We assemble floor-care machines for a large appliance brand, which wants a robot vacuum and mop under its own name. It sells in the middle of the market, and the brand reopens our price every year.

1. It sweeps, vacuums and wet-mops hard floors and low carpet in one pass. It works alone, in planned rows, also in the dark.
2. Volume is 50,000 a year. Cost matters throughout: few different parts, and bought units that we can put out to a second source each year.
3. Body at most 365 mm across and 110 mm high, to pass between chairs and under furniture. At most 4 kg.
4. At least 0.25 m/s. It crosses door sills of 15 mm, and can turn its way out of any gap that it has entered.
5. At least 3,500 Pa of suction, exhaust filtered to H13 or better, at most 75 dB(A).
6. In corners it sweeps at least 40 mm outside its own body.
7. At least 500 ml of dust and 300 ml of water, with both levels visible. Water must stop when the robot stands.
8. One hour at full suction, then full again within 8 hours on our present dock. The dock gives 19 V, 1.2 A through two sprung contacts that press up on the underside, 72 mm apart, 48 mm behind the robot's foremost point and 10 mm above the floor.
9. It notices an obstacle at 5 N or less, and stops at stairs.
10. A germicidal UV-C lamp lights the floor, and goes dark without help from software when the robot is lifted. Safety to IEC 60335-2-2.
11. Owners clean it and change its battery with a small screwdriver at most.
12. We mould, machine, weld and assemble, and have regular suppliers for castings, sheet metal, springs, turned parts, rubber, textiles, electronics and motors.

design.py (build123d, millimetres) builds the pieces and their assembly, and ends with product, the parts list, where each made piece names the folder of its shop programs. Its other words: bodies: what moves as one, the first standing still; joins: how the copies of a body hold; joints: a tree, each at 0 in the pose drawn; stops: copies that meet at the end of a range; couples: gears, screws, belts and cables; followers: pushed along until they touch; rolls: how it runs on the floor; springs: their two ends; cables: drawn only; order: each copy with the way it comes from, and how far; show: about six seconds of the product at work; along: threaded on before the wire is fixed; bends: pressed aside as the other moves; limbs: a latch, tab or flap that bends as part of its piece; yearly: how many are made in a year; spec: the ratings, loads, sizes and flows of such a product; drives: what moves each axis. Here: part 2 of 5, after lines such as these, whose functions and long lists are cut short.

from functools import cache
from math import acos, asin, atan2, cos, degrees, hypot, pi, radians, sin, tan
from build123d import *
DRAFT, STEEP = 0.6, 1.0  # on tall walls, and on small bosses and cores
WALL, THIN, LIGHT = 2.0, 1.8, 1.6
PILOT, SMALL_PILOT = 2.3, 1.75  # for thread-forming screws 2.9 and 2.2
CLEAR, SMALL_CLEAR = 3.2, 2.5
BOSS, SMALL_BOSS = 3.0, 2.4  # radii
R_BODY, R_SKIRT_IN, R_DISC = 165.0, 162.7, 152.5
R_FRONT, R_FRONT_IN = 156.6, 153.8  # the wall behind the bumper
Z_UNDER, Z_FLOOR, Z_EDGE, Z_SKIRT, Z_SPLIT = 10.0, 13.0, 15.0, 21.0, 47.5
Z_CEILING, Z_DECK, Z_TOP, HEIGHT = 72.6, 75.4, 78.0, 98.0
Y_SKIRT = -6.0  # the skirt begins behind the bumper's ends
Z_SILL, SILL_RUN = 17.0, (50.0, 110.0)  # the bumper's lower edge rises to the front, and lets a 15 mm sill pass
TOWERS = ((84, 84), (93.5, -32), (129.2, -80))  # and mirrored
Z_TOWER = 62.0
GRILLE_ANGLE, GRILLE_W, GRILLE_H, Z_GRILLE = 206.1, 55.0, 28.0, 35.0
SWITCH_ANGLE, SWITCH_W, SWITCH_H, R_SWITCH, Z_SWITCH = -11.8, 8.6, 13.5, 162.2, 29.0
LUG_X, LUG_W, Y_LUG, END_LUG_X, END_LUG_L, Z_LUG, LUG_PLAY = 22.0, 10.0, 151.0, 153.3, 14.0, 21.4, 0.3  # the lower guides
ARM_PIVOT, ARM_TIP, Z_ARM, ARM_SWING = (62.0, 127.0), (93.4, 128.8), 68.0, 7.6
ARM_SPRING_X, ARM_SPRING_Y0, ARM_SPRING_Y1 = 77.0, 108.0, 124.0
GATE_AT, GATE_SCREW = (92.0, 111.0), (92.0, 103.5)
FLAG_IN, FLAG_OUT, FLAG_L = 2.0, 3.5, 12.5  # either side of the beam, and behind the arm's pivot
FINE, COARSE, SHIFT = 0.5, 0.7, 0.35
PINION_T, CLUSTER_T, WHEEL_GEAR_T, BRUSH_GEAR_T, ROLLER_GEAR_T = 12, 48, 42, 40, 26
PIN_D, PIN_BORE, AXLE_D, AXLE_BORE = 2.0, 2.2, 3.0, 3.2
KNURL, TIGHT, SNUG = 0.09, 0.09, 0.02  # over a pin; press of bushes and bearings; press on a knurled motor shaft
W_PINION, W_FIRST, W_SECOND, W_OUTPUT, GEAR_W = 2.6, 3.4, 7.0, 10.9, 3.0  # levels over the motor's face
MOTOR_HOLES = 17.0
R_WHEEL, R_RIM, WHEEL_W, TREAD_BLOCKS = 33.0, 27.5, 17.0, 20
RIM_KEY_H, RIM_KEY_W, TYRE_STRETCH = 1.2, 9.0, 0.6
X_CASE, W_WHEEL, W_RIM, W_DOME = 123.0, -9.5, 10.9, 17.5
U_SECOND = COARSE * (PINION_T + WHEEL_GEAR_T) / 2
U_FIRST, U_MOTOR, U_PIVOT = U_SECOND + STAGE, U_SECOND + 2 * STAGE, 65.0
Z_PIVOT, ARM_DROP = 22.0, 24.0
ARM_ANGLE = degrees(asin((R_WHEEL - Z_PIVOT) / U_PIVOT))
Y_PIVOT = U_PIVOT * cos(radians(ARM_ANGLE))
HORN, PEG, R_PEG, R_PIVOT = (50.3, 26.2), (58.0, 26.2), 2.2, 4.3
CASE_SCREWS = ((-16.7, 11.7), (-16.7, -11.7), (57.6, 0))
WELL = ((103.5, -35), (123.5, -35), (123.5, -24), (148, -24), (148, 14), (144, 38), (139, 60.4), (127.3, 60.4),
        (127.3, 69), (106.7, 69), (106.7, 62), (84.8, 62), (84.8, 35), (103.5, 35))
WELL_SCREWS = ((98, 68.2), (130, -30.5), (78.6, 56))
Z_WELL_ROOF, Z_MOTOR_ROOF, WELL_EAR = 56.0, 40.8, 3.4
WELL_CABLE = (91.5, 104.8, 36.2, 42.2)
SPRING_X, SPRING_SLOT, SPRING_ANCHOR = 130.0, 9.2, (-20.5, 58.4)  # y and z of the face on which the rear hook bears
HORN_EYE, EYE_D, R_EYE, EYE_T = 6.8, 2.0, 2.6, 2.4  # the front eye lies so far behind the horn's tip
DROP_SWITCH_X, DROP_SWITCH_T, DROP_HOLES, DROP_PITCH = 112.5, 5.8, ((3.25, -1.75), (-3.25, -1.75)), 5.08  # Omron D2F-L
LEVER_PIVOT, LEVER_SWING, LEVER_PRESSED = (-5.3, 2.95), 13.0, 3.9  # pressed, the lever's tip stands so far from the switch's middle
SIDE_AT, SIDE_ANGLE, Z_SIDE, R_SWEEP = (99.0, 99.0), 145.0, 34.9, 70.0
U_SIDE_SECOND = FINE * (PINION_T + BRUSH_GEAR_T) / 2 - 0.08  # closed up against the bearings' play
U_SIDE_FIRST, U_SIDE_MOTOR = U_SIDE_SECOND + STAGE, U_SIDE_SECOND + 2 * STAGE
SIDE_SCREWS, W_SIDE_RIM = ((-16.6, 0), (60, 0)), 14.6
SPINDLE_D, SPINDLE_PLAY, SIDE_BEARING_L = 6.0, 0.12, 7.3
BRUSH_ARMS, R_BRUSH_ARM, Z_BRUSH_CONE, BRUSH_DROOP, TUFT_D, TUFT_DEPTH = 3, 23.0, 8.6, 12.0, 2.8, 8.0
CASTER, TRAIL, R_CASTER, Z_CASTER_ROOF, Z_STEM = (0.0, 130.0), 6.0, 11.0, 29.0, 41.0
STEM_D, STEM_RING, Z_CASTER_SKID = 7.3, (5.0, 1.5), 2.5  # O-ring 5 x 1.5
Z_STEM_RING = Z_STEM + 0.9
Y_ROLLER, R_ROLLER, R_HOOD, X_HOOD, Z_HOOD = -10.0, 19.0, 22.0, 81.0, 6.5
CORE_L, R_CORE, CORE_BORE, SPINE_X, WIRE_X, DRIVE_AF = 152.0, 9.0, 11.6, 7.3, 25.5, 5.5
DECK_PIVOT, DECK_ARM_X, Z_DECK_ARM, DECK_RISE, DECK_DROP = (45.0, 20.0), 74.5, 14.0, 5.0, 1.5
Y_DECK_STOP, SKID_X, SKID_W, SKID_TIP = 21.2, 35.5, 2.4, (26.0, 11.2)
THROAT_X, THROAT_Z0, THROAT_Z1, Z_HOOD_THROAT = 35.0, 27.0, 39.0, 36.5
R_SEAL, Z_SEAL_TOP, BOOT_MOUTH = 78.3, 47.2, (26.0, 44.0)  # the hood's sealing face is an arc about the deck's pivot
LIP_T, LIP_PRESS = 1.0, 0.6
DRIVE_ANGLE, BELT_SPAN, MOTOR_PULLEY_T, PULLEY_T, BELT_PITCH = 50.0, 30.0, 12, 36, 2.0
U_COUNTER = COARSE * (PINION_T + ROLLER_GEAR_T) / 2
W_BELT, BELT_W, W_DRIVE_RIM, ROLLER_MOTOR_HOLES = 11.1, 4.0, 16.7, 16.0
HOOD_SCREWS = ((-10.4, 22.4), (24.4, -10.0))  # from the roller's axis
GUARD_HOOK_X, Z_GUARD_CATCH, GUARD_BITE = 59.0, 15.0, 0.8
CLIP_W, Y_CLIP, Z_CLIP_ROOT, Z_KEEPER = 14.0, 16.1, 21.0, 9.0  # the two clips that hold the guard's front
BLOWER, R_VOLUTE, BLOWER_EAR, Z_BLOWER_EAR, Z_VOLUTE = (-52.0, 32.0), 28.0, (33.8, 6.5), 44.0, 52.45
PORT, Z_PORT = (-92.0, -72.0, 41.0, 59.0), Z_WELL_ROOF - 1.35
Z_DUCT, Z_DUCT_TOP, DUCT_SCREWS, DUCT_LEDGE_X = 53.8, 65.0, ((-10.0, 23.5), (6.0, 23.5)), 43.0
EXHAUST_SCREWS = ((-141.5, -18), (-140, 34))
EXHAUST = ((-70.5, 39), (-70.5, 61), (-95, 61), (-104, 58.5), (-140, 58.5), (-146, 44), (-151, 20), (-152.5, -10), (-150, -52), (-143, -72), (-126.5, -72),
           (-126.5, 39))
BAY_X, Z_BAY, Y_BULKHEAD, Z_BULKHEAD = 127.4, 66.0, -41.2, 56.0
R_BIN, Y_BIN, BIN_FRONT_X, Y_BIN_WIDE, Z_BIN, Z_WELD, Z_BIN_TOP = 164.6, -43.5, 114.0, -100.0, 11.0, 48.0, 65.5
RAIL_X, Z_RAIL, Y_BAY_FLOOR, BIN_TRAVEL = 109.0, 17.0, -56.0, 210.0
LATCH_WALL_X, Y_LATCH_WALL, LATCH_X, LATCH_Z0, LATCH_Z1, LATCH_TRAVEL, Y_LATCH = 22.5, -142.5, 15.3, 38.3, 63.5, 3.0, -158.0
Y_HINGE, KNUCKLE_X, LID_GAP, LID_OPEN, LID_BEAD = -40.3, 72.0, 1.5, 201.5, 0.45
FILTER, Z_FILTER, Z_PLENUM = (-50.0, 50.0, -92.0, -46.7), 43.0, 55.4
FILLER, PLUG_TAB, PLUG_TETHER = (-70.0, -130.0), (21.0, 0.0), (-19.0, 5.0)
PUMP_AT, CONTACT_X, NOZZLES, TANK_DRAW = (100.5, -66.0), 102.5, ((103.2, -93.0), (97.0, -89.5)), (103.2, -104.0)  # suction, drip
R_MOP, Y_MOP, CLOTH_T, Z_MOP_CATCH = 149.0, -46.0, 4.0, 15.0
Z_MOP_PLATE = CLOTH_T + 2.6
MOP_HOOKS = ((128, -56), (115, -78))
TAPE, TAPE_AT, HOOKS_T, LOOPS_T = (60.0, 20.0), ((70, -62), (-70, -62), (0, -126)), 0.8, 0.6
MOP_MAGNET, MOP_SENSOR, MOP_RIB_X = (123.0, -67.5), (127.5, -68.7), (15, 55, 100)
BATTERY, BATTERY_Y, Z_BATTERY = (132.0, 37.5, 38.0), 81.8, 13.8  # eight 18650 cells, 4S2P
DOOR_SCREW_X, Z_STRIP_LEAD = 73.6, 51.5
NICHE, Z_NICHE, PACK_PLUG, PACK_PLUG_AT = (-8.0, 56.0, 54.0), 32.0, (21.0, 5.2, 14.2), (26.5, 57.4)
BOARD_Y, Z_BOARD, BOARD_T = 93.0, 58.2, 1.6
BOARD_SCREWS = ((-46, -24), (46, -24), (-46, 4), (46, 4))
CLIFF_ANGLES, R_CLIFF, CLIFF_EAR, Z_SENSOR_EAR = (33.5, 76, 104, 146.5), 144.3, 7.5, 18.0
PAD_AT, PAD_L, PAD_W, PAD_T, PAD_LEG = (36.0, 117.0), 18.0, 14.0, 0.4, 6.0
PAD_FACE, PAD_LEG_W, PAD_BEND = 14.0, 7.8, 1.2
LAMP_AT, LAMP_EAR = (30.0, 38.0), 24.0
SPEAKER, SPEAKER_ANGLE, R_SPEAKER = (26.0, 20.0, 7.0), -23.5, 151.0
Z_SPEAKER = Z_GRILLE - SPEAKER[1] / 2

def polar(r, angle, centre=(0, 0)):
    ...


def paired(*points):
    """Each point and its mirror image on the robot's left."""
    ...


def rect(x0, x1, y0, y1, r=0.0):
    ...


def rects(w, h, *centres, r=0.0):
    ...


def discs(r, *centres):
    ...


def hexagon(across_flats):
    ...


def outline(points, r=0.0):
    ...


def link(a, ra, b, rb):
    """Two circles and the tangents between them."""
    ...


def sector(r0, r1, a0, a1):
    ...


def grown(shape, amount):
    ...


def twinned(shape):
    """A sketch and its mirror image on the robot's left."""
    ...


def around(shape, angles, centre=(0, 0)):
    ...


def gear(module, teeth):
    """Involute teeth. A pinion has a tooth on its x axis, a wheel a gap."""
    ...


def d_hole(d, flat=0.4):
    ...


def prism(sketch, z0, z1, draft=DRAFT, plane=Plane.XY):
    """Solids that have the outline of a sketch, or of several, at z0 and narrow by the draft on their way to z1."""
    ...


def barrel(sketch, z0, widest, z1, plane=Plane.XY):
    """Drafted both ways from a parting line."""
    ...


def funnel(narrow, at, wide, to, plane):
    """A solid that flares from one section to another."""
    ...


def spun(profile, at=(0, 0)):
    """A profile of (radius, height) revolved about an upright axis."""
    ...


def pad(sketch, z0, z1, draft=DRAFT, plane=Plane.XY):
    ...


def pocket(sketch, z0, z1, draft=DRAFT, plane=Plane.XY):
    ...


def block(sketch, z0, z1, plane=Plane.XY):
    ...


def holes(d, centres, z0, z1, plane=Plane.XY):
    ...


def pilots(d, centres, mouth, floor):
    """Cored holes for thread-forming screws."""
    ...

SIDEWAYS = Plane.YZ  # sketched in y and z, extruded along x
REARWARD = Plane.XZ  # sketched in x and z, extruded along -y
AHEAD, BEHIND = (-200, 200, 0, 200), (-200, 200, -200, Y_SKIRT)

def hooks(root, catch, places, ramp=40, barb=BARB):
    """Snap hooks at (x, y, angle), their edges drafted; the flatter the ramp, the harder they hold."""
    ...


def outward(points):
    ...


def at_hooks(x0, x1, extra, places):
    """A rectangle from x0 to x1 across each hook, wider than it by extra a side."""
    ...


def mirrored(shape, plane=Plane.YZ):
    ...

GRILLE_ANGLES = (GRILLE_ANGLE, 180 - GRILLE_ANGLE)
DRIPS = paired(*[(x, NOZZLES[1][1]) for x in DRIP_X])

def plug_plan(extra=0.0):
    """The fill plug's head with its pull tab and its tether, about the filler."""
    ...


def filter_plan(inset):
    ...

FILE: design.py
def make_filter_sheet(thickness):
    with BuildPart() as part:
        block(filter_plan(1.7), 0, thickness)
    return part.part


def make_pleated_filter():
    y0, y1 = FILTER[2:]
    height = Z_PLENUM - Z_FILTER - 3.6
    with BuildPart() as part:
        block(filter_plan(1.45), 0, height)
        pocket(rects(1.6, y1 - y0 - 7, *[(x, (y0 + y1) / 2) for x in range(-44, 45, 4)]), 1, height, 0)
    return part.part


def grip_window():
    return prism(rect(1.7 - LATCH_X, LATCH_X - 1.7, 44.5, 48.3), -Y_LATCH_WALL, 162, DRAFT, REARWARD)


def make_latch():
    """A finger cup that is pressed down against its spring. Its two fins rise behind the housing's rim; their tips have 0.8 to spare, and draw the cartridge onto its seals.
    A bar across the cup's mouth is the grip for pulling."""
    middle, front = -Y_LATCH, -Y_LATCH_WALL + 1.1
    with BuildPart() as part:
        add(barrel(rect(-LATCH_X, LATCH_X, LATCH_Z0, LATCH_Z1, 3.6), front, middle, 168, REARWARD) & prism(discs(R_BIN - 0.3), 0, 80, 0))
        block(rect(-LATCH_WALL_X + 1.6, LATCH_WALL_X - 1.6, LATCH_Z0 + 4, LATCH_Z1 - 4, 1), middle, middle + 2.6, REARWARD)
        fin = outline([(-162, LATCH_Z1 - 1), (-162, Z_BAY + 1.2), (-161.3, Z_BAY + 2.3), (Y_LATCH, Z_BAY + 2.4), (-151, LATCH_Z1 + 0.2), (-151, LATCH_Z1 - 1)])
        add(prism(fin, -10, 10, 0, SIDEWAYS) & barrel(rects(2.4, 20, *paired((6, 66))), 150, middle, 163, REARWARD))
        block(discs(2.0, (0, Y_LATCH)), LATCH_Z0 - 4, LATCH_Z0 + 1)
        pocket(rect(THIN - LATCH_X, LATCH_X - THIN, 45, LATCH_Z1 - THIN, 2), 168, front + THIN, plane=REARWARD)
        add(prism(rect(-LATCH_X + 1, LATCH_X - 1, 44, 48), 162, 168, 0, REARWARD) & prism(discs(R_BIN - 0.3), 0, 80, 0))
        pocket(rect(2.6 - LATCH_X, LATCH_X - 2.6, LATCH_Z0 + THIN, 45 - THIN, 1.2), front, 161.6, plane=REARWARD)
        add(grip_window(), mode=Mode.SUBTRACT)
    return part.part


def make_fill_plug():
    """Pulled by its tab, it stays on its tether. Its pinhole lets air into the tank as the pump draws."""
    with BuildPart() as part:
        block(plug_plan(), 0, 1.6)
        add(spun([(5.2, 0), (7.2, 0), (7.2, -4), (6.4, -5), (5.2, -5)]))
        add(spun([(0, 0), (2, 0), (1.95, -3), (1.4, -3.6), (0, -3.6)], PLUG_TETHER))
        holes(1.3, [(0, 0)], 0, 1.6)
    return part.part


def mop_outline(extra=0.0):
    plan = discs(R_MOP + extra) & rect(-200, 200, -200, Y_MOP + extra)
    with BuildSketch() as sketch:
        add(plan)
        fillet([v for v in sketch.vertices() if v.Y > Y_MOP - 5], 8 + extra)
    return sketch.sketch


def mop_ramp():
    """All that lies under the plate's nose, which rises to the chassis for sills."""
    return prism(outline([(Y_MOP, CLOTH_T), (Y_MOP + 7, Z_UNDER - 0.9), (Y_MOP + 7, 0), (Y_MOP, 0)]), -200, 200, 0, SIDEWAYS)


def make_mop_plate():
    """Clips under the chassis, with a cup under each drip hole. Its ribs end in ramps that lead the cartridge in"""
    top, rim = Z_MOP_PLATE, Z_UNDER - 0.05
    with BuildPart() as part:
        block(mop_outline(), CLOTH_T, top)
        nose = [(Y_MOP - 1, CLOTH_T), (Y_MOP, CLOTH_T), (Y_MOP + 7, Z_UNDER - 0.9), (Y_MOP + 7, rim), (Y_MOP + 4, rim), (Y_MOP - 1, top - 0.5)]
        add(prism(outline(nose), -140, 140, 0, SIDEWAYS) & prism(rects(260, 100), CLOTH_T, rim))
        edge = (mop_outline(-1.5) - mop_outline(-2.9)) & twinned(rect(RAIL_X + 1, 200, -200, Y_MOP - 3))
        pad(edge + (discs(5, *DRIPS) - discs(3.6, *DRIPS)) + discs(4.4, MOP_MAGNET), top, rim)
        ribs = prism(rects(1.4, 110, *paired(*[(x, Y_MOP - 55) for x in MOP_RIB_X])), top, rim)
        add(ribs & spun([(0, top), (R_MOP - 0.3, top), (R_MOP - 10, rim), (0, rim)]))
        add(hooks(top, Z_MOP_CATCH, outward(MOP_HOOKS)))
        pocket(at_hooks(-0.1, 2.2, 0.5, outward(MOP_HOOKS)), CLOTH_T, top, 0)
        pocket(rects(TAPE[0] + 1, TAPE[1] + 1, *TAPE_AT, r=2), CLOTH_T, CLOTH_T + LOOPS_T + HOOKS_T, 0)
        holes(3, DRIPS, CLOTH_T, top)
        holes(6.1, [MOP_MAGNET], top, rim)
    return part.part


def make_tape(thickness):
    """The hooks are stuck in the plate and the loops sewn on the cloth, which peels off for washing"""
    with BuildPart() as part:
        block(rects(*TAPE, r=2), 0, thickness)
    return part.part


def make_mop_cloth():
    """Microfibre, half a millimetre thicker than it sits, so that it presses on the floor."""
    with BuildPart() as part:
        block(mop_outline(1), 0, CLOTH_T + 0.5)
    return part.part


# ---------------------------------------------------------------- chassis
def side_place(side):
    """Frame of a side brush's gearbox: x toward its motor, z down from the motor's face."""
    return Plane((side * SIDE_AT[0], SIDE_AT[1], Z_SIDE), x_dir=(side * cos(radians(SIDE_ANGLE)), sin(radians(SIDE_ANGLE)), 0), z_dir=(0, 0, -1)).location


SIDE_BOSSES = paired(*[polar(u, SIDE_ANGLE, SIDE_AT) for u, _ in SIDE_SCREWS])
BLOWER_SCREWS = [(BLOWER[0] + side * BLOWER_EAR[0], BLOWER[1] + side * BLOWER_EAR[1]) for side in (1, -1)]
CLIFF_SCREWS = [polar(R_CLIFF - CLIFF_EAR, a) for a in CLIFF_ANGLES]
LAMP_SCREWS = [(LAMP_AT[0] + side * LAMP_EAR, LAMP_AT[1]) for side in (1, -1)]
BOARD_BOSSES = [(x, BOARD_Y + y) for x, y in BOARD_SCREWS]
DOOR_SCREWS = paired((DOOR_SCREW_X, BATTERY_Y))
CRADLE_X, CAP_SCREW, Z_CRADLE, CAP_T = DECK_ARM_X - 4.7, 5.4, DECK_PIVOT[1], 3.6
CRADLE_SCREWS = paired(*[(CRADLE_X, DECK_PIVOT[0] + side * CAP_SCREW) for side in (1, -1)])
Z_BATTERY_ROOF = Z_BATTERY + BATTERY[2] + 0.2
Z_SIDE_SEAT = Z_SIDE - W_SIDE_RIM - THIN


def battery_well(extra=0.0):
    return rects(BATTERY[0] + 1.8 + 2 * extra, BATTERY[1] + 1.4 + 2 * extra, (0, BATTERY_Y), r=2.5 + extra)


def plug_niche(extra=0.0):
    """Beside the well, under the same door, for the pack's plug and its slack."""
    return rect(NICHE[0] - extra, NICHE[1] + extra, NICHE[2] - extra, BATTERY_Y, 1.5 + extra)


def door_outline(extra=0.0):
    return battery_well(1 + extra) + plug_niche(1 + extra) + link((-DOOR_SCREW_X, BATTERY_Y), 4 + extra, (DOOR_SCREW_X, BATTERY_Y), 4 + extra)


def well_wall():
    """Plan of a wheel well's wall, thicker where it bears the arm's pivot."""
    return grown(outline(WELL), THIN) + rect(103.7, 130.3, 60.4, 69 + THIN)


def skid_ways():
    return twinned(rect(SKID_X - SKID_W, SKID_X + SKID_W, 10, SKID_TIP[0] + 1))


def deck_opening():
    keepers = at_clips(CLIP_W + 7, 10, Y_CLIP + 3.6)
    return skid_ways() + keepers + outline([(-87, Y_BULKHEAD + 2.4), (86, Y_BULKHEAD + 2.4), (86, -24.5), (101, -24.5), (101, 19.5), (78, 19.5), (78, 17.5), (-87, 17.5)])


def pivot_seat():
    return prism(discs(AXLE_BORE / 2, (Y_PIVOT, Z_PIVOT)), 102, 131.5, 0, SIDEWAYS)


def battery_lead_way():
    return prism(rects(14, 5.6, (1.5, PACK_PLUG_AT[1]), r=1), Z_NICHE, Z_NICHE + WALL + 1, -DRAFT)


def lug_slots():
    """For the bumper's lugs, in front and at the right and left: each as a shape and the way it opens."""
    z0, z1 = Z_LUG - LUG_PLAY, Z_LUG + WALL + LUG_PLAY
    front = twinned(rect(LUG_X - LUG_W / 2 - 2.5, LUG_X + LUG_W / 2 + 2.5, Y_LUG - 1, 200))
    ends = [rect(side * (END_LUG_X - 3), side * 200, Y_SKIRT + 0.1, 50) for side in (1, -1)]
    return [(prism(plan, z0, z1, 0), way) for plan, way in zip((front, *ends), ("+Y", "+X", "-X"))]


NOSE = ((R_FRONT - 7, Z_UNDER), (R_FRONT, Z_SILL - 0.8))  # a ramp for sills


def make_chassis():
    """Black tub with the wells of wheels, battery and caster, and the bay of the cartridge."""
    top = Z_SKIRT - 0.1
    with BuildPart() as part:
        front = [(0, Z_UNDER), *NOSE, (R_FRONT - 0.35, Z_SPLIT), (R_FRONT_IN + 0.4, Z_SPLIT), (R_FRONT_IN, Z_SILL + 0.2), (R_FRONT - 7.6, Z_FLOOR), (0, Z_FLOOR)]
        add(spun(front) - prism(rect(-200, 200, -200, Y_SKIRT - WALL), Z_FLOOR, Z_SPLIT + 1, -DRAFT))
        behind = barrel(rect(*BEHIND), Z_UNDER - 1, Z_EDGE, Z_SPLIT + 1)
        rear = [(148, Z_UNDER), (160, Z_UNDER), (R_BODY - 0.3, Z_EDGE), (R_BODY - 0.4, top), (R_SKIRT_IN - 0.2, top), (R_SKIRT_IN - 0.3, 16), (159.4, Z_FLOOR), (148, Z_FLOOR)]
        add(spun(rear) & behind)
        inside = spun([(0, Z_UNDER + 1), (159.5, Z_UNDER + 1), (163, Z_EDGE), (163, top - 0.5), (162.3, top - 0.5), (161.9, Z_BULKHEAD), (0, Z_BULKHEAD)])
        add(prism(rect(-200, 200, Y_SKIRT - 2.8, Y_SKIRT - 0.8) - discs(R_FRONT_IN + 1), Z_UNDER, Z_SPLIT - 0.1) & inside)
        # the bay: bulkhead, side walls and rails
        bay = [(BIN_FRONT_X + 0.3, Y_BULKHEAD), (BAY_X, Y_BIN_WIDE + 1), (BAY_X, -120), (BAY_X + 2.3, -120), (BAY_X + 2.3, Y_BIN_WIDE + 1.3), (BIN_FRONT_X + 2.6, Y_BULKHEAD + 0.3)]
        walls = twinned(outline(bay)) + rect(-170, 170, Y_BULKHEAD, Y_BULKHEAD + 2.4)
        pocket(rect(-BAY_X, BAY_X, -200, Y_BIN_WIDE), Z_RAIL, Z_BULKHEAD, -DRAFT)
        add(prism(walls, Z_FLOOR, Z_BULKHEAD) & inside)
        add(prism(twinned(rect(RAIL_X, RAIL_X + 1.8, -130, Y_BULKHEAD + 1)), Z_FLOOR, Z_RAIL) & inside)
        add(spun([(157, Z_RAIL), (166, Z_EDGE + 0.1), (166, Z_RAIL + 1), (157, Z_RAIL + 1)]) & prism(rect(-BAY_X, BAY_X, -200, Y_BIN_WIDE), Z_EDGE, Z_RAIL + 1, 0),
            mode=Mode.SUBTRACT)  # the rails' lead-in
        add(barrel(rect(-200, 200, -200, 200) - rect(-RAIL_X + 0.1, RAIL_X - 0.1, -190, Y_BAY_FLOOR, 1.5), Z_UNDER - 1, Z_FLOOR, 60), mode=Mode.INTERSECT)
        pocket(rect(-THROAT_X - 3.3, THROAT_X + 3.3, -45, -35), Z_BULKHEAD, THROAT_Z0 - 2.2)
        pocket(rect(-DUCT_LEDGE_X - 0.3, DUCT_LEDGE_X + 0.3, -45, -35), Z_BULKHEAD, Z_DUCT)
        pocket(twinned(rect(KNUCKLE_X - 8, KNUCKLE_X + 8, -45, -35)), Z_BULKHEAD, Z_WELD - 4)
        pocket(rects(12.2, 10, (CONTACT_X, -40)), Z_BULKHEAD, Z_WELD - 2.5)
        for angle, side in zip(GRILLE_ANGLES, (1, -1)):  # ribs behind the grilles' ends
            a, b = (angle - side * 11.6, angle - side * 9), (angle + side * 8.8, angle + side * 11)
            pad(sector(158.5, 160.8, *sorted(a)) + sector(158.5, 160.8, *sorted(b)), Z_FLOOR - 0.5, Z_GRILLE + GRILLE_H / 2)
        seat = rect(R_SPEAKER - 1.6, R_SPEAKER + 6, -12, 12) - rect(R_SPEAKER + 0.1, 170, -10.2, 10.2)  # of the speaker
        pad(around(seat, [SPEAKER_ANGLE]), Z_FLOOR, Z_SPEAKER)
        pad(around(rect(R_SPEAKER - 1.4, R_SPEAKER - 0.1, -9, 9), [SPEAKER_ANGLE]), Z_SPEAKER, Z_GRILLE + 4)
        z_low, z_high = Z_SWITCH - SWITCH_H / 2, Z_SWITCH + SWITCH_H / 2  # panel of the main switch, sunk behind the skirt
        pad(around(rect(R_SWITCH - THIN, R_SWITCH, -7.5, 7.5), [SWITCH_ANGLE]), Z_FLOOR, z_high)
        pocket(around(rect(R_SWITCH - 3, R_SWITCH + 1, -SWITCH_W / 2, SWITCH_W / 2), [SWITCH_ANGLE]), z_low, z_high, -DRAFT)
        # wheel wells
        pad(twinned(well_wall()), Z_FLOOR, Z_PIVOT)
        pocket(twinned(outline(WELL)), Z_UNDER, Z_PIVOT, -DRAFT)
        add(pivot_seat() + mirrored(pivot_seat()), mode=Mode.SUBTRACT)
        # battery well and the rebate of its door
        pad(door_outline(THIN), Z_FLOOR, Z_FLOOR + WALL)
        pad(battery_well(WALL), Z_FLOOR, Z_BATTERY_ROOF + WALL)
        pad(plug_niche(WALL), Z_FLOOR, Z_NICHE + WALL)
        pad(discs(SMALL_BOSS + 0.2, *BOARD_BOSSES), Z_BATTERY_ROOF + 1, Z_BOARD)
        # caster well
        add(spun([(0, Z_FLOOR), (22.7, Z_FLOOR), (22.5, Z_CASTER_ROOF - 4), (17, Z_CASTER_ROOF + WALL), (5.7, Z_CASTER_ROOF + WALL), (5.5, Z_STEM), (0, Z_STEM)], CASTER))
        # towers, bosses and seats
        pad(discs(5.3, *paired(*TOWERS)), Z_FLOOR, Z_TOWER)
        pad(discs(4.4, *BLOWER_SCREWS), Z_FLOOR, Z_BLOWER_EAR - 1.7)
        pad(discs(2.9, *BLOWER_SCREWS), Z_BLOWER_EAR - 1.7, Z_BLOWER_EAR + WALL)  # the screws seat here, and squeeze the mounts by 15%
        pad(discs(BOSS, *paired(*WELL_SCREWS)), Z_FLOOR, Z_PIVOT)
        pad(discs(SMALL_BOSS, *CLIFF_SCREWS, *LAMP_SCREWS), Z_FLOOR, Z_SENSOR_EAR)
        pad(discs(SMALL_BOSS, *DOOR_SCREWS), Z_FLOOR, Z_FLOOR + 9)
        pad(discs(BOSS, *SIDE_BOSSES) + discs(12.8, *paired(SIDE_AT)), Z_FLOOR, Z_SIDE_SEAT)
        pad(discs(BOSS, *CRADLE_SCREWS) + rects(3.6, 2 * CAP_SCREW, *paired((CRADLE_X, DECK_PIVOT[0]))), Z_FLOOR, Z_CRADLE)
        pad(rects(8, 1.6, *paired((DECK_ARM_X, Y_DECK_STOP + 0.8))), Z_FLOOR, Z_DECK_ARM - (DECK_PIVOT[0] - Y_DECK_STOP) * tan(radians(DECK_DROP)))
        pad(discs(3.9, *DUCT_SCREWS), Z_FLOOR, Z_DUCT)
        pad(at_hooks(-4.6, 1.6, 1.8, outward(MOP_HOOKS)), Z_FLOOR, Z_MOP_CATCH)
        pad([rect(-62, 62, 22.8, 24.3), rect(-62, 62, 52.3, 53.8), rects(1.5, 30, (-2, 38), (-28, 38), (61.25, 38), (-61.25, 38))], Z_FLOOR, Z_FLOOR + 7)
        # hollows and openings
        pocket(battery_well(), Z_FLOOR, Z_BATTERY_ROOF)
        pocket(plug_niche(), Z_FLOOR, Z_NICHE)
        pocket(door_outline(0.2), Z_UNDER, Z_FLOOR, 0)
        add(spun([(0, Z_UNDER), (20.8, Z_UNDER), (20.55, Z_CASTER_ROOF - 4.8), (16.1, Z_CASTER_ROOF), (0, Z_CASTER_ROOF)], CASTER), mode=Mode.SUBTRACT)
        pocket(discs(3.6, *paired(*TOWERS)), Z_UNDER, Z_TOWER - WALL)
        pocket(discs(2.2, *BLOWER_SCREWS), Z_UNDER, Z_BLOWER_EAR - 10)
        pocket(discs(2.2, *DUCT_SCREWS), Z_UNDER, Z_DUCT - 9)
        pocket(discs(11, *paired(SIDE_AT)), Z_UNDER, Z_SIDE_SEAT)
        pocket(at_hooks(-2.6, 0.1, 0.3, outward(MOP_HOOKS)), Z_MOP_CATCH, Z_UNDER, -DRAFT)
        windows = around(rects(5.2, 10.2, (R_CLIFF, 0), r=1), CLIFF_ANGLES) + rects(34.2, 9.2, LAMP_AT, r=1)
        slots = rects(1.6, PAD_W - 6, *paired(*[(PAD_AT[0] + side * (PAD_L - 1.6) / 2, PAD_AT[1]) for side in (1, -1)]))
        pocket(deck_opening() + windows + slots, Z_UNDER, Z_FLOOR, 0)
        pocket(skid_ways(), Z_FLOOR, Z_FLOOR + 7, -DRAFT)
        add([battery_lead_way(), *[shape for shape, _ in lug_slots()]], mode=Mode.SUBTRACT)
        for side in (1, -1):  # cradles of the brush deck's trunnions
            holes(4.3, [DECK_PIVOT], side * (CRADLE_X - 3.5), side * (CRADLE_X + 3.5), SIDEWAYS)
        pocket(discs(STEM_D / 2 + 0.02, CASTER), Z_CASTER_ROOF, Z_STEM)
        holes(CLEAR, paired(*TOWERS), Z_TOWER - 3, Z_TOWER)
        holes(PILOT, [*BLOWER_SCREWS, *DUCT_SCREWS], Z_BLOWER_EAR - 11, Z_DUCT)
        holes(PILOT, [*paired(*WELL_SCREWS), *CRADLE_SCREWS], Z_FLOOR - 0.4, Z_PIVOT)
        holes(PILOT, SIDE_BOSSES, Z_UNDER, Z_SIDE_SEAT)
        holes(SMALL_PILOT, [*CLIFF_SCREWS, *LAMP_SCREWS], Z_FLOOR - 0.6, Z_SENSOR_EAR)
        holes(SMALL_PILOT, DOOR_SCREWS, Z_FLOOR, Z_FLOOR + 9)
        holes(SMALL_PILOT, BOARD_BOSSES, Z_BATTERY_ROOF + 0.8, Z_BOARD)
    return part.part


def make_battery_door():
    with BuildPart() as part:
        block(door_outline(), Z_UNDER, Z_FLOOR)
        block(rects(1.2, BATTERY[1] - 6, *[(x, BATTERY_Y) for x in (-54, -18, 18, 54)]), Z_FLOOR, Z_BATTERY)
        holes(SMALL_CLEAR, DOOR_SCREWS, Z_UNDER, Z_FLOOR)
        holes(4.6, DOOR_SCREWS, Z_UNDER, Z_UNDER + THIN)
    return part.part


def make_trunnion_cap():
    with BuildPart() as part:
        pad(link((0, -CAP_SCREW), BOSS, (0, CAP_SCREW), BOSS), 0, CAP_T)
        holes(4.3, [(0, 0)], -4, 4, SIDEWAYS)
        holes(CLEAR, [(0, side * CAP_SCREW) for side in (1, -1)], 0, CAP_T)
    return part.part


def make_charging_pad(folded=True):
    """A plated strip under the floor; its two legs are pushed up through slots and folded outward."""
    half, top, r = PAD_L / 2 - 0.1, PAD_T + Z_FLOOR - Z_UNDER, 0.2
    section = rect(-half, half, 0, 20, PAD_BEND + PAD_T) - rect(PAD_T - half, half - PAD_T, PAD_T, 21, PAD_BEND)
    tip = half + r + PAD_LEG - (top - r) - pi / 2 * (r + PAD_T / 2)
    tab = Pos(half + r, top - r) * sector(r, r + PAD_T, 90, 180) + rect(half + r, tip, top, top + PAD_T)
    with BuildPart() as part:
        block(section & rect(-20, 20, 0, top - r if folded else PAD_LEG), -PAD_LEG_W / 2, PAD_LEG_W / 2, REARWARD)
        if folded:
            block(twinned(tab), -PAD_LEG_W / 2, PAD_LEG_W / 2, REARWARD)
        block(rects(PAD_FACE, PAD_W, r=1), 0, PAD_T)
    return part.part


def make_bumper_arm():
    """Holds the bumper out; its flag dips into a light gate. Turned over, it serves on the left."""
    tip, flag = (ARM_TIP[0] - ARM_PIVOT[0], ARM_TIP[1] - ARM_PIVOT[1]), GATE_AT[0] - ARM_PIVOT[0]
    seat, face = ARM_SPRING_X - ARM_PIVOT[0], ARM_SPRING_Y1 - ARM_PIVOT[1]
    with BuildPart() as part:
        add(barrel(discs(4.6) + link((0, 0), 2.4, tip, 2.2) + discs(3, tip) + rect(seat - 3.5, seat + 3.5, face, 0), -2, 0, 2))
        block(rect(flag - FLAG_IN, flag + FLAG_OUT, -FLAG_L, tip[1]), -0.8, 0.8)
        block(discs(1.7, (seat, 0)), -face - 1, 3 - face, REARWARD)
        holes(5.2, [(0, 0)], -2, 2)
    return part.part


# ---------------------------------------------------------------- air ducts
Y_DUCT, Y_DUCT_LIP = Y_BULKHEAD - 0.25, Y_BIN - 0.55
Z_DECK_STOP = polar(hypot(Y_ROLLER - DECK_PIVOT[0], R_ROLLER - DECK_PIVOT[1]),
                    degrees(atan2(R_ROLLER - DECK_PIVOT[1], Y_ROLLER - DECK_PIVOT[0])) - DECK_RISE, DECK_PIVOT)[1] + R_HOOD


def duct_plan(inset=0.0):
    half, y = THROAT_X + THIN, Y_DUCT
    taper = outline([(-half, y - 10), (half, y - 10), (half, y + 5), (-18, 4), polar(17, 20, BLOWER), polar(17, 190, BLOWER), (-half, y + 5)])
    return grown(taper + discs(17.2, BLOWER), -inset) if inset else taper + discs(17.2, BLOWER)


def make_duct_floor():
    """Floor of the suction duct; its apron closes the bulkhead above the throat."""
    top, y = Z_DUCT + LIGHT, Y_DUCT
    with BuildPart() as part:
        bracket = outline([(-30, 14), (2, -18), (10, -18), (10, 27.5), (-24, 27.5)], 3)
        block((duct_plan(-1.4) & rect(-100, 100, y + 2.2, 100)) + bracket + rect(-DUCT_LEDGE_X, DUCT_LEDGE_X, y, y + 4), Z_DUCT, top)
        pad(rect(-THROAT_X - 2, THROAT_X + 2, y, y + 1.8), Z_DUCT, THROAT_Z1 + 2.3)
        pad(rect(-10.7, -9.3, Y_ROLLER, Y_ROLLER + 12), Z_DUCT, Z_DECK_STOP)  # stops the deck's rise
        block((duct_plan(-1.4) - duct_plan(-0.15)) & rect(-100, 100, y + 10, 100), top, top + 1)
        holes(26, [BLOWER], Z_DUCT, top)
        holes(CLEAR, DUCT_SCREWS, Z_DUCT, top)
    return part.part


def make_duct_hood():
    floor, y = Z_DUCT + LIGHT, Y_DUCT
    with BuildPart() as part:
        pad(duct_plan() & rect(-100, 100, y, 100), floor, Z_DUCT_TOP)
        pocket(duct_plan(THIN), floor, Z_DUCT_TOP - LIGHT)
    return part.part


def duct_mouth(extra):
    return rect(-THROAT_X - extra, THROAT_X + extra, Z_PLENUM - extra, Z_DUCT_TOP - LIGHT + extra, 1.5 + extra)


def make_duct_gasket():
    """A sleeve in the duct's mouth, whose lip flares onto the bin's lid; suction draws it tighter."""
    with BuildPart() as part:
        block(duct_mouth(-0.03), -Y_DUCT - 3, -Y_DUCT, REARWARD)
        add(funnel(duct_mouth(-0.03), -Y_DUCT, duct_mouth(1.7), -Y_DUCT_LIP, REARWARD))
        pocket(duct_mouth(-LIP_T), -Y_DUCT - 3, -Y_DUCT, 0, REARWARD)
        add(funnel(duct_mouth(-LIP_T), -Y_DUCT, duct_mouth(0.5), -Y_DUCT_LIP, REARWARD), mode=Mode.SUBTRACT)
    return part.part


def make_blower_gasket():
    with BuildPart() as part:
        block(discs(16.6) - discs(13.5), 0, 2)
    return part.part


def make_port_gasket():
    x0, x1, y0, y1 = PORT
    with BuildPart() as part:
        block(rects(x1 - x0 + 2, y1 - y0 + 2, r=3) - rects(x1 - x0 - 4.2, y1 - y0 - 4.2, r=1), 0, 2)
    return part.part


def make_blower_mount():
    with BuildPart() as part:
        block(discs(6) - discs(2.9), 0, 2)
    return part.part


def spring_tunnel(extra=0.0):
    """Room for the left wheel's spring under the exhaust duct."""
    y, z = SPRING_ANCHOR
    section = [(y - 6.5 - extra, Z_WELL_ROOF - 1), (y - 6.3 - extra, z + 4.8 + extra), (y, z + 4.8 + extra), (y + 65 + 8 * extra, Z_WELL_ROOF - 1)]
    return prism(outline(section), -160, -100, 0, SIDEWAYS) & prism(rect(-SPRING_X - SPRING_SLOT / 2 - 1.4 - extra, -100, -60, 80), Z_WELL_ROOF - 1, Z_CEILING)


def make_exhaust_duct():
    """A trough round the left wheel, closed by the deck; it ends over the room behind the left grille."""
    floor = Z_WELL_ROOF + LIGHT
    x0, x1, y0, y1 = PORT
    with BuildPart() as part:
        pad(outline(EXHAUST, 3), Z_CEILING - 0.1, Z_WELL_ROOF)
        add(prism(grown(outline(EXHAUST, 3), -LIGHT), Z_CEILING - 0.1, floor) - spring_tunnel(LIGHT), mode=Mode.SUBTRACT)
        add(spring_tunnel(), mode=Mode.SUBTRACT)
        outlet = grown(outline(EXHAUST, 3), -3) & rect(-160, 0, -80, Y_BULKHEAD - 1)
        pocket(rect(x0 + 2, x1 - 2, y0 + 2, y1 - 2, 1) + outlet, Z_WELL_ROOF, floor, 0)
        holes(SMALL_CLEAR, EXHAUST_SCREWS, Z_WELL_ROOF, floor)
    return part.part

# ---------------------------------------------------------------- gears of wheels and side brushes
def make_motor_pinion():
    with BuildPart() as part:
        block(gear(FINE, PINION_T) - d_hole(2 - SNUG), 0, 4.6)
    return part.part


def cluster(module, length):
    with BuildPart() as part:
        block(gear(FINE, CLUSTER_T), 0, GEAR_W)
        block(gear(module, PINION_T), GEAR_W, length)
        pocket(discs(9.6) - discs(3.2), 0, 1.2, 0)
        holes(PIN_BORE, [(0, 0)], 0, length)
    return part.part


def make_first_gear():
    return cluster(FINE, W_OUTPUT - W_FIRST - 0.2)


def make_second_gear():
    return cluster(COARSE, W_DOME - W_SECOND - 0.3)


# ---------------------------------------------------------------- wheel modules
W_HUB = W_WHEEL - WHEEL_W / 2  # the wheel's inner face
W_SHAFT_END, SHAFT_D, SHAFT_AF, BUSH_D, BUSH_L = W_HUB + 4.4, 8.0, 6.4, 11.0, 5.0
GEAR_PINS = ((U_SECOND, 0), (U_FIRST, 0))


def arm_place(side):
    """Frame of a wheel's gear case; the left one is the right one turned over about the arm."""
    return Plane((side * X_CASE, 0, R_WHEEL), x_dir=(0, *polar(1, -ARM_ANGLE)), z_dir=(side, 0, 0)).location


def on_arm(u, v, swing=0.0):
    """Where a point of the right arm lies, as y and z, once the arm has dropped by swing."""
    return polar(hypot(u - U_PIVOT, v), degrees(atan2(v, u - U_PIVOT)) - ARM_ANGLE + swing, (Y_PIVOT, Z_PIVOT))


def case_room(extra=0.0):
    return [link((0, 0), 16 + extra, (U_FIRST, 0), 13.1 + extra), rect(U_FIRST, U_MOTOR + 5 + extra, -11.8 - extra, 11.8 + extra, 2 + extra)]


def case_plan():
    webs = [link((u, v), 1.2, (0.83 * u, 0.83 * v), 1.2) for u, v in CASE_SCREWS[:2]]
    return [*case_room(WALL), discs(2.6, *CASE_SCREWS), *webs]


EYE, W_EYE = polar(HORN_EYE, 180 + ARM_ANGLE, HORN), SPRING_X - X_CASE - EYE_T / 2


def horn_plan(inset=0.0):
    return link((U_MOTOR - 0.5, 11), 5.5 - inset, HORN, 3.4 - inset)


def eye_plan():
    return link(EYE, R_EYE, HORN, R_EYE) - horn_plan(1)


def make_wheel_case_right():
    """The gear case is the suspension arm: motor plate, axle boss, pivot tube, and a hollow horn with the spring's eye; a nose on it bears the peg for stop and switch."""
    with BuildPart() as part:
        pad(horn_plan(), 0, W_EYE + EYE_T)
        pad(link(HORN, 3.2, PEG, 3.2), 0, 3.5)
        pocket(horn_plan(THIN), W_EYE + EYE_T, WALL)
        block(eye_plan(), W_EYE, W_EYE + EYE_T)
        pad(eye_plan() & discs(4.3, HORN), W_EYE, 0)
        pad(case_plan(), 0, W_RIM)
        pad(link((U_MOTOR + 5, 0), 10, (U_PIVOT, 0), R_PIVOT), 0, 3.9)
        pad(discs(R_PIVOT, (U_PIVOT, 0)) - discs(WHEEL_MOTOR[0] / 2 + 0.2, (U_MOTOR, 0)), 0, -16)
        pad(discs(7.4), 0, -6)
        pad(discs(R_PEG, PEG), 0, -7)
        pocket(case_room(), W_RIM, WALL)
        pad(discs(2.3, GEAR_PINS[0]), WALL, W_SECOND - 0.1)
        pad(discs(2.3, GEAR_PINS[1]), WALL, W_FIRST - 0.2)
        holes(BUSH_D - TIGHT, [(0, 0)], WALL - BUSH_L, WALL)
        holes(SHAFT_D + 0.6, [(0, 0)], -6, 0)
        holes(PIN_D, GEAR_PINS, 0, W_RIM)
        holes(AXLE_D, [(U_PIVOT, 0)], -16, -8.2)
        holes(AXLE_D, [(U_PIVOT, 0)], -3.8, 4)
        pilots(1.3, [(U_PIVOT, 0)], -8.2, -3.8)
        holes(6.6, [(U_MOTOR, 0)], 0, WALL)
        holes(3.3, [(U_MOTOR, side * MOTOR_HOLES / 2) for side in (1, -1)], 0, WALL)
        holes(EYE_D, [EYE], W_EYE, W_EYE + EYE_T)
        pilots(SMALL_PILOT, CASE_SCREWS, W_RIM, 0)
        pilots(1.3, [PEG], -7, -0.5)
    return part.part


def make_wheel_case_left():
    return mirrored(make_wheel_case_right(), Plane.XZ)


def dome(extra=0.0):
    return link((0, 0), 15.9 + extra, (U_SECOND, 0), 6.2 + extra)


def make_wheel_cover():
    top = W_DOME + THIN
    with BuildPart() as part:
        block(case_plan(), W_RIM, W_RIM + THIN)
        pad(dome(THIN), W_RIM + 1, top)
        pad(discs(7.3), top, W_DOME + BUSH_L + THIN)
        pad(discs(2.5, GEAR_PINS[0]), top, 21.6)
        pad(discs(2.5, GEAR_PINS[1]), W_RIM + THIN, 15.6)
        pocket(dome(), W_RIM, W_DOME)
        holes(BUSH_D - TIGHT, [(0, 0)], W_DOME, W_DOME + BUSH_L)
        holes(SHAFT_D + 0.6, [(0, 0)], W_DOME, W_DOME + BUSH_L + 0.3)
        holes(PIN_D + 0.04, GEAR_PINS[:1], W_DOME, 20.3)
        holes(PIN_D + 0.04, GEAR_PINS[1:], W_RIM, 14.3)
        holes(SMALL_CLEAR, CASE_SCREWS, W_RIM, W_RIM + THIN)
    return part.part


def make_wheel_gear():
    """Output gear and axle in one; the hub sits on its hexagon."""
    top, journal = W_DOME - 0.6, SHAFT_D / 2 - 0.1
    with BuildPart() as part:
        block(gear(COARSE, WHEEL_GEAR_T), W_OUTPUT, top)
        pocket(discs(11.6), W_OUTPUT, W_OUTPUT + 2, 0)
        pocket(discs(11.6), top - 2, top, 0)
        pad(discs(5), W_OUTPUT + 2, WALL + 0.2, STEEP)
        block(discs(5), top - 2, W_DOME - 0.2)
        block(discs(journal - 0.02), WALL, W_DOME + BUSH_L - 0.2)
        pad(discs(journal), WALL + 0.2, -6.6, STEEP)
        pad(hexagon(SHAFT_AF), -6.6, W_SHAFT_END, STEEP)
        pocket(discs(2.5), W_DOME + BUSH_L, -4, STEEP)
        pilots(PILOT, [(0, 0)], W_SHAFT_END, -4)
    return part.part


def rim_keys():
    """Six keys on each half of the rim, staggered: they drive the tyre, and their inner ends hold it sideways."""
    key = rect(R_RIM - 1, R_RIM + RIM_KEY_H, -RIM_KEY_W / 2, RIM_KEY_W / 2)
    return [prism(around(key, range(15 - side * 15, 360, 60)), 0, side * WHEEL_W / 2) for side in (1, -1)]


def make_wheel_hub():
    """A cup that reaches over the case's axle boss, against hair."""
    web, spokes = W_SHAFT_END - WALL, range(0, 360, 60)
    with BuildPart() as part:
        add(barrel(discs(R_RIM), W_HUB, W_WHEEL, W_HUB + WHEEL_W))
        add([Pos(Z=W_WHEEL) * keys for keys in rim_keys()])
        pocket(discs(R_RIM - THIN), W_HUB, web, 0)
        pocket(discs(R_RIM - THIN), W_HUB + WHEEL_W, W_SHAFT_END)
        pad(discs(5.6) + around(rect(0, R_RIM - 1, -0.65, 0.65), spokes), W_SHAFT_END, -6.8)
        pad(discs(9.7) - discs(8), W_SHAFT_END, -2.5, STEEP)
        pocket(hexagon(SHAFT_AF + 0.1), -6.6, W_SHAFT_END, STEEP)
        holes(CLEAR, [(0, 0)], web, W_SHAFT_END)
    return part.part


def make_tyre():
    """Two staggered rows of blocks; stretched over the hub's keys, which then lie in its blind pockets."""
    pitch = 360 / TREAD_BLOCKS
    with BuildPart() as part:
        block(discs(R_WHEEL - 2), -WHEEL_W / 2, WHEEL_W / 2)
        for side in (1, -1):
            tread = around(sector(R_WHEEL - 3, R_WHEEL, -0.32 * pitch, 0.32 * pitch), [(k + side / 4) * pitch for k in range(TREAD_BLOCKS)])
            block(tread, 0, side * WHEEL_W / 2)
        pocket(discs(R_RIM - TYRE_STRETCH), -WHEEL_W / 2, WHEEL_W / 2, 0)
        add(rim_keys(), mode=Mode.SUBTRACT)
    return part.part


HORN_Y, HORN_Z = on_arm(*HORN)
SPRING_HOOK = (HORN_Y - HORN_EYE - EYE_D / 2, HORN_Z)  # the face on which the front hook bears
SPRING_L = hypot(SPRING_HOOK[0] - SPRING_ANCHOR[0], SPRING_HOOK[1] - SPRING_ANCHOR[1])
PEG_Y, PEG_Z = on_arm(*PEG, ARM_DROP)  # at full drop
Y_DROP_STOP = PEG_Y - R_PEG
DROP_SWITCH, Z_DROP_SWITCH = (DROP_SWITCH_X, Y_DROP_STOP - LEVER_PRESSED), PEG_Z - DROP_SWITCH_T / 2
DROP_SCREWS = [(DROP_SWITCH[0] + x, DROP_SWITCH[1] + y) for x, y in DROP_HOLES]


def well_room(extra):
    """The room in a wheel housing, or its outside: a hump over the wheel, a roof over the arm, a lower one over the motor."""
    arm = outline([(103.5, 20), (122.4, 20), (122.4, -24), *WELL[3:6], (139, 60.4), (135, 69), (106.7, 69), (106.7, 62), (103.5, 62)])
    plans = [grown(plan, extra) if extra else plan for plan in (arm, rect(84.8, 105, 35, 62), rect(103.5, 123.5, -35, 35))]
    hump = prism(discs(R_WHEEL + 2.7 + extra, (0, R_WHEEL)) + rect(-50, 50, 0, R_WHEEL), 90, 140, 0, SIDEWAYS)
    return (prism(plans[0], Z_PIVOT, Z_WELL_ROOF - THIN + extra) + prism(plans[1], Z_PIVOT, Z_MOTOR_ROOF - THIN + extra)
            + (prism(plans[2], Z_PIVOT, Z_CEILING) & hump))


def well_lead_way():
    """For the leads of motor and drop switch."""
    return prism(rect(*WELL_CABLE, 1), Z_MOTOR_ROOF - THIN, Z_WELL_ROOF + 1, -DRAFT)


def spring_slot():
    """The spring lies open in the roof, and is hooked on from above."""
    return rect(SPRING_X - SPRING_SLOT / 2, SPRING_X + SPRING_SLOT / 2, WELL[2][1] + 0.7, HORN_Y + 2, 1)


def make_wheel_housing_right():
    """Caps the wheel well and the arm's pivot; carries both stops, the spring's rear eye and the drop switch."""
    ceiling, (y_hook, z_hook), y_wall = Z_WELL_ROOF - THIN, SPRING_ANCHOR, WELL[2][1]
    x0, x1 = SPRING_X - SPRING_SLOT / 2, SPRING_X + SPRING_SLOT / 2
    with BuildPart() as part:
        add(well_room(THIN))
        walls = ((98, 62), (126, -24), (85, 56))
        block(Sketch() + [link(at, 3.2, wall, 3.2) for at, wall in zip(WELL_SCREWS, walls)], Z_PIVOT, Z_PIVOT + WELL_EAR)
        add(well_room(0), mode=Mode.SUBTRACT)
        pad(rect(127.1, 130.3, Y_PIVOT - 3.6, 69.6), ceiling, Z_PIVOT, 0.6)
        add(pivot_seat(), mode=Mode.SUBTRACT)
        block([rect(X_CASE + 0.3, x0 - 0.1, -1.2, 1.2), rect(x1 + 0.1, x1 + 2, -1.2, 1.2)], ceiling + 0.5, R_WHEEL + 18)
        gusset = outline([(Y_DROP_STOP - 19, ceiling), (Y_DROP_STOP - 5, 41), (Y_DROP_STOP + 1, 41), (Y_DROP_STOP + 1, ceiling)])
        add(prism(rect(119.4, 122.2, Y_DROP_STOP - 20, Y_DROP_STOP + 0.1), ceiling, 41) & prism(gusset, 115, 125, 0, SIDEWAYS))
        pad(rect(x0 - 2, x1 + 1, y_wall - 1.4, y_wall + 1.1), ceiling + 0.5, z_hook + 3)
        pocket(spring_slot() & rect(x0 - 1, x1 + 1, y_wall + 1.1, 70), ceiling, Z_WELL_ROOF + 0.1, 0)
        eye = (SPRING_X, y_hook - EYE_D / 2)
        block(link(eye, R_EYE, (SPRING_X, y_wall - 3), R_EYE) & rect(x0, x1, y_wall, 0), z_hook - EYE_T / 2, z_hook + EYE_T / 2)
        holes(EYE_D, [eye], ceiling, z_hook + 3)
        pad(discs(SMALL_BOSS, *DROP_SCREWS), ceiling, Z_DROP_SWITCH + DROP_SWITCH_T)
        add(well_lead_way(), mode=Mode.SUBTRACT)
        holes(CLEAR, WELL_SCREWS, Z_PIVOT, Z_PIVOT + WELL_EAR)
        holes(1.6, DROP_SCREWS, 45, Z_CEILING)
    return part.part


def make_wheel_housing_left():
    """It also carries the exhaust duct, whose front wall lies against a rib."""
    y_rib = EXHAUST[3][1] + 0.1
    with BuildPart() as part:
        mirror(make_wheel_housing_right(), about=Plane.YZ)
        pad(rect(-120, -108, y_rib, y_rib + THIN), Z_WELL_ROOF, Z_WELL_ROOF + 4.5)
        pad(discs(SMALL_BOSS, *EXHAUST_SCREWS), Z_WELL_ROOF - THIN, Z_WELL_ROOF - 6)
        holes(SMALL_PILOT, EXHAUST_SCREWS, 45, Z_WELL_ROOF)
    return part.part


# ---------------------------------------------------------------- side brushes
SIDE_PINS = ((U_SIDE_SECOND, 0), (U_SIDE_FIRST, 0))
W_BRUSH_SEAT, BRUSH_AF = Z_SIDE - 8, 4.8
BRUSH_ANGLES = [k * 360 / BRUSH_ARMS for k in range(BRUSH_ARMS)]


def side_room(extra=0.0):
    return link((0, 0), 11.2 + extra, SIDE_PINS[0], 13.1 + extra) + link(SIDE_PINS[0], 13.1 + extra, SIDE_PINS[1], 13.1 + extra) + link(SIDE_PINS[1], 13.1 + extra, (U_SIDE_MOTOR, 0), 11.7 + extra)


def side_plan():
    return side_room(LIGHT) + link(SIDE_SCREWS[0], 3.1, SIDE_SCREWS[1], 3.1)


def make_side_case():
    """Carries the motor and both gear pins"""
    with BuildPart() as part:
        pad(side_room(LIGHT), W_SIDE_RIM, 0)
        pad(link(SIDE_SCREWS[0], 3.1, SIDE_SCREWS[1], 3.1), W_SIDE_RIM, W_SIDE_RIM - THIN, STEEP)
        pocket(side_room(), W_SIDE_RIM, WALL)
        pad(discs(2.3, SIDE_PINS[0]), WALL, W_SECOND - 0.1, STEEP)
        pad(discs(2.3, SIDE_PINS[1]), WALL, W_FIRST - 0.2)
        holes(PIN_D, SIDE_PINS, 0, W_SIDE_RIM)
        holes(6.6, [(U_SIDE_MOTOR, 0)], 0, WALL)
        holes(2.3, [(U_SIDE_MOTOR, side * MOTOR_HOLES / 2) for side in (1, -1)], 0, WALL)
        holes(CLEAR, SIDE_SCREWS, 0, W_SIDE_RIM)
    return part.part


def make_side_cover():
    """Its boss is the brush's plain bearing"""
    bottom = W_SIDE_RIM + THIN
    with BuildPart() as part:
        block(side_plan(), W_SIDE_RIM, bottom)
        pad(discs(5), bottom, W_SIDE_RIM + SIDE_BEARING_L)
        pad(discs(2.3, SIDE_PINS[1]), W_SIDE_RIM, W_OUTPUT)
        holes(SPINDLE_D + SPINDLE_PLAY, [(0, 0)], W_SIDE_RIM, W_SIDE_RIM + SIDE_BEARING_L)
        holes(PIN_D + 0.04, SIDE_PINS, 0, bottom)
        holes(CLEAR, SIDE_SCREWS, W_SIDE_RIM, bottom)
    return part.part


def make_brush_gear():
    """Output gear and spindle in one"""
    shoulder = W_SIDE_RIM + SIDE_BEARING_L + 0.3
    with BuildPart() as part:
        block(gear(FINE, BRUSH_GEAR_T), W_OUTPUT, W_SIDE_RIM - 0.6)
        block(discs(4.5), W_OUTPUT, W_SIDE_RIM - 0.1)
        block(discs(SPINDLE_D / 2), W_SIDE_RIM - 0.1, shoulder)
        pad(hexagon(BRUSH_AF), shoulder, W_BRUSH_SEAT, STEEP)
        pocket(discs(7.8), W_OUTPUT, W_OUTPUT + 1.2, 0)
        pilots(SMALL_PILOT, [(0, 0)], W_BRUSH_SEAT, W_OUTPUT)
    return part.part


def brush_arm(angle):
    """A plane whose z runs out along an arm of a side brush, which points down at the floor."""
    return Plane(Location((0, 0, Z_BRUSH_CONE), angle) * Rot(0, 90 + BRUSH_DROOP, 0))


def make_side_brush():
    """Hub with three soft arms, moulded round the roots of their tufts."""
    seat, widest = Z_SIDE - W_BRUSH_SEAT, Z_BRUSH_CONE - 9 * tan(radians(BRUSH_DROOP))
    with BuildPart() as part:
        add(spun([(0, 4), (8, 4), (9, widest), (8.4, 9.4), (5.2, 10), (5, 12.7), (0, 12.7)]))
        for angle in BRUSH_ANGLES:
            block(discs(2.4), 5, R_BRUSH_ARM, brush_arm(angle))
            holes(TUFT_D, [(0, 0)], R_BRUSH_ARM - TUFT_DEPTH, R_BRUSH_ARM, brush_arm(angle))
        pocket(hexagon(BRUSH_AF + 0.05), 12.7, seat, STEEP)
        holes(5, [(0, 0)], 4, seat - THIN)
        holes(SMALL_CLEAR, [(0, 0)], 4, seat)
    return part.part


def make_bristle_tuft():
    """Nylon bristles that fan out. Free, their tips would lie 6 below the floor, which bends them up."""
    with BuildPart() as part:
        with BuildSketch(brush_arm(0).offset(R_BRUSH_ARM - TUFT_DEPTH)):
            Circle(TUFT_D / 2)
        with BuildSketch(brush_arm(0).offset(R_BRUSH_ARM)):
            Circle(TUFT_D / 2)
        for x, half, thick in ((37, 3, 0.9), (R_SWEEP - 0.3, 7, 0.5)):
            with BuildSketch(Plane((x, 0, thick), x_dir=(0, 0, -1), z_dir=(1, 0, 0))):
                Ellipse(thick, half)
        loft(ruled=True)
    return part.part


# ---------------------------------------------------------------- caster
def axle_way(side):
    return prism(discs(AXLE_D / 2, (-TRAIL, R_CASTER)), 0, side * 60, 0, SIDEWAYS)


def fork_ramp():
    """The fork's rim rises toward the front, into the floor of the chassis, so that no sill catches it."""
    return prism(outline([(-2, 7), (-2, 5), (21, 5), (21, Z_UNDER + 1.6)]), -25, 25, 0, SIDEWAYS)


def stem_groove():
    return prism(discs(STEM_D) - discs(STEM_RING[0] / 2), Z_STEM_RING - 0.85, Z_STEM_RING + 0.85, 0)


def make_caster_fork():
    """Its cheeks are skids that lift the roller onto a sill. An O-ring over the socket keeps it in, and lets it be pulled out for cleaning."""
    roof, r = Z_CASTER_ROOF - 3.6, STEM_D / 2 - 0.1
    with BuildPart() as part:
        add(spun([(0, roof), (13.6, roof), (17.7, roof - 4.6), (17.9, 7), (19.7, 7), (19.5, roof - 3.8), (14.4, roof + THIN), (5, roof + THIN), (4.95, Z_CASTER_ROOF),
                  (r, Z_CASTER_ROOF), (r - 0.22, Z_STEM + 2.6), (r - 0.8, Z_STEM + 3.2), (0, Z_STEM + 3.2)]))
        add([fork_ramp(), stem_groove()], mode=Mode.SUBTRACT)
        skid = [(-20, roof + 1), (-20, 7), (-15, 7), (-TRAIL - 2, Z_CASTER_SKID), (0.5, Z_CASTER_SKID), (16, 10.6), (20, 11.4), (20, roof + 1)]
        add(prism(twinned(rect(8.2, 10.4, -20, 20)), roof + 1, Z_CASTER_SKID) & prism(outline(skid), -20, 20, 0, SIDEWAYS)
            & spun([(0, 0), (19, 0), (18.8, roof - 4), (14, roof + 1), (0, roof + 1)]))
        add([axle_way(1), axle_way(-1)], mode=Mode.SUBTRACT)
        pilots(PILOT, [(0, 0)], Z_STEM + 3.2, roof)
    return part.part


def make_caster_roller():
    with BuildPart() as part:
        with BuildSketch(Plane.XZ):
            with BuildLine():
                ThreePointArc((R_CASTER - 2, -7.6), (R_CASTER, 0), (R_CASTER - 2, 7.6))
                Polyline((R_CASTER - 2, 7.6), (7.6, 7.6), (7.5, 1), (3.4, 1), (3.3, 8), (1.6, 8), (1.6, -8), (3.3, -8), (3.4, -1), (7.5, -1), (7.6, -7.6), (R_CASTER - 2, -7.6))
            make_face()
        revolve(axis=Axis.Z)
    return part.part


# ---------------------------------------------------------------- brush deck
ROLLER = (Y_ROLLER, R_ROLLER)
COUNTERSHAFT, ROLLER_MOTOR = polar(U_COUNTER, DRIVE_ANGLE), polar(U_COUNTER + BELT_SPAN, DRIVE_ANGLE)
ROLLER_MOTOR_SCREWS = [polar(ROLLER_MOTOR_HOLES / 2, DRIVE_ANGLE + side * 90, ROLLER_MOTOR) for side in (1, -1)]
DRIVE_SCREWS = [polar(15.8, DRIVE_ANGLE + side * 90, polar(U_COUNTER + 15, DRIVE_ANGLE)) for side in (1, -1)]
HOOD_BOSSES = [(Y_ROLLER + y, R_ROLLER + z) for y, z in HOOD_SCREWS]
Y_HOOD_PAD = R_HOOD + 1.2
GUARD_HOOKS = [(x, Y_ROLLER - Y_HOOD_PAD - 0.1, 90) for x in (GUARD_HOOK_X, -GUARD_HOOK_X)]
CAP_R, X_PLUG, Y_HOOD_FOOT = 6.6, CORE_L / 2 + 2.4, Y_ROLLER + R_HOOD + 0.55
Y_THROAT = DECK_PIVOT[0] - R_SEAL


def hood_section(r, centre=ROLLER):
    """An arch over the roller whose legs flare by 2 deg."""
    foot = r / cos(radians(2)) + (R_ROLLER - Z_HOOD) * tan(radians(2))
    (y, z), bottom = centre, centre[1] - R_ROLLER + Z_HOOD
    with BuildSketch() as sketch:
        with BuildLine():
            ThreePointArc(polar(r, 2, centre), (y, z + r), polar(r, 178, centre))
            Polyline(polar(r, 178, centre), (y - foot, bottom), (y + foot, bottom), polar(r, 2, centre))
        make_face()
    return sketch.sketch


def cap_section(extra=0.0):
    return link((0, 0), CAP_R + extra, (0, -30), CAP_R + extra + 0.5) & rect(-20, 20, Z_HOOD - R_ROLLER, 20)


def throat_way():
    return prism(rect(-THROAT_X, THROAT_X, THROAT_Z0, Z_HOOD_THROAT, 3), -Y_ROLLER + 2, 80, -DRAFT, REARWARD)


def hood_screw_way():
    return prism(discs(SMALL_PILOT / 2, *HOOD_BOSSES), X_HOOD - 6, 140, 0, SIDEWAYS)


def at_clips(width, y0, y1):
    return twinned(rect(GUARD_HOOK_X - width / 2, GUARD_HOOK_X + width / 2, y0, y1))


def seal_drum(inset=0.0):
    return prism(discs(R_SEAL - inset, DECK_PIVOT) + rect(Y_THROAT + inset, 0, 0, DECK_PIVOT[1]), -60, 60, 0, SIDEWAYS)
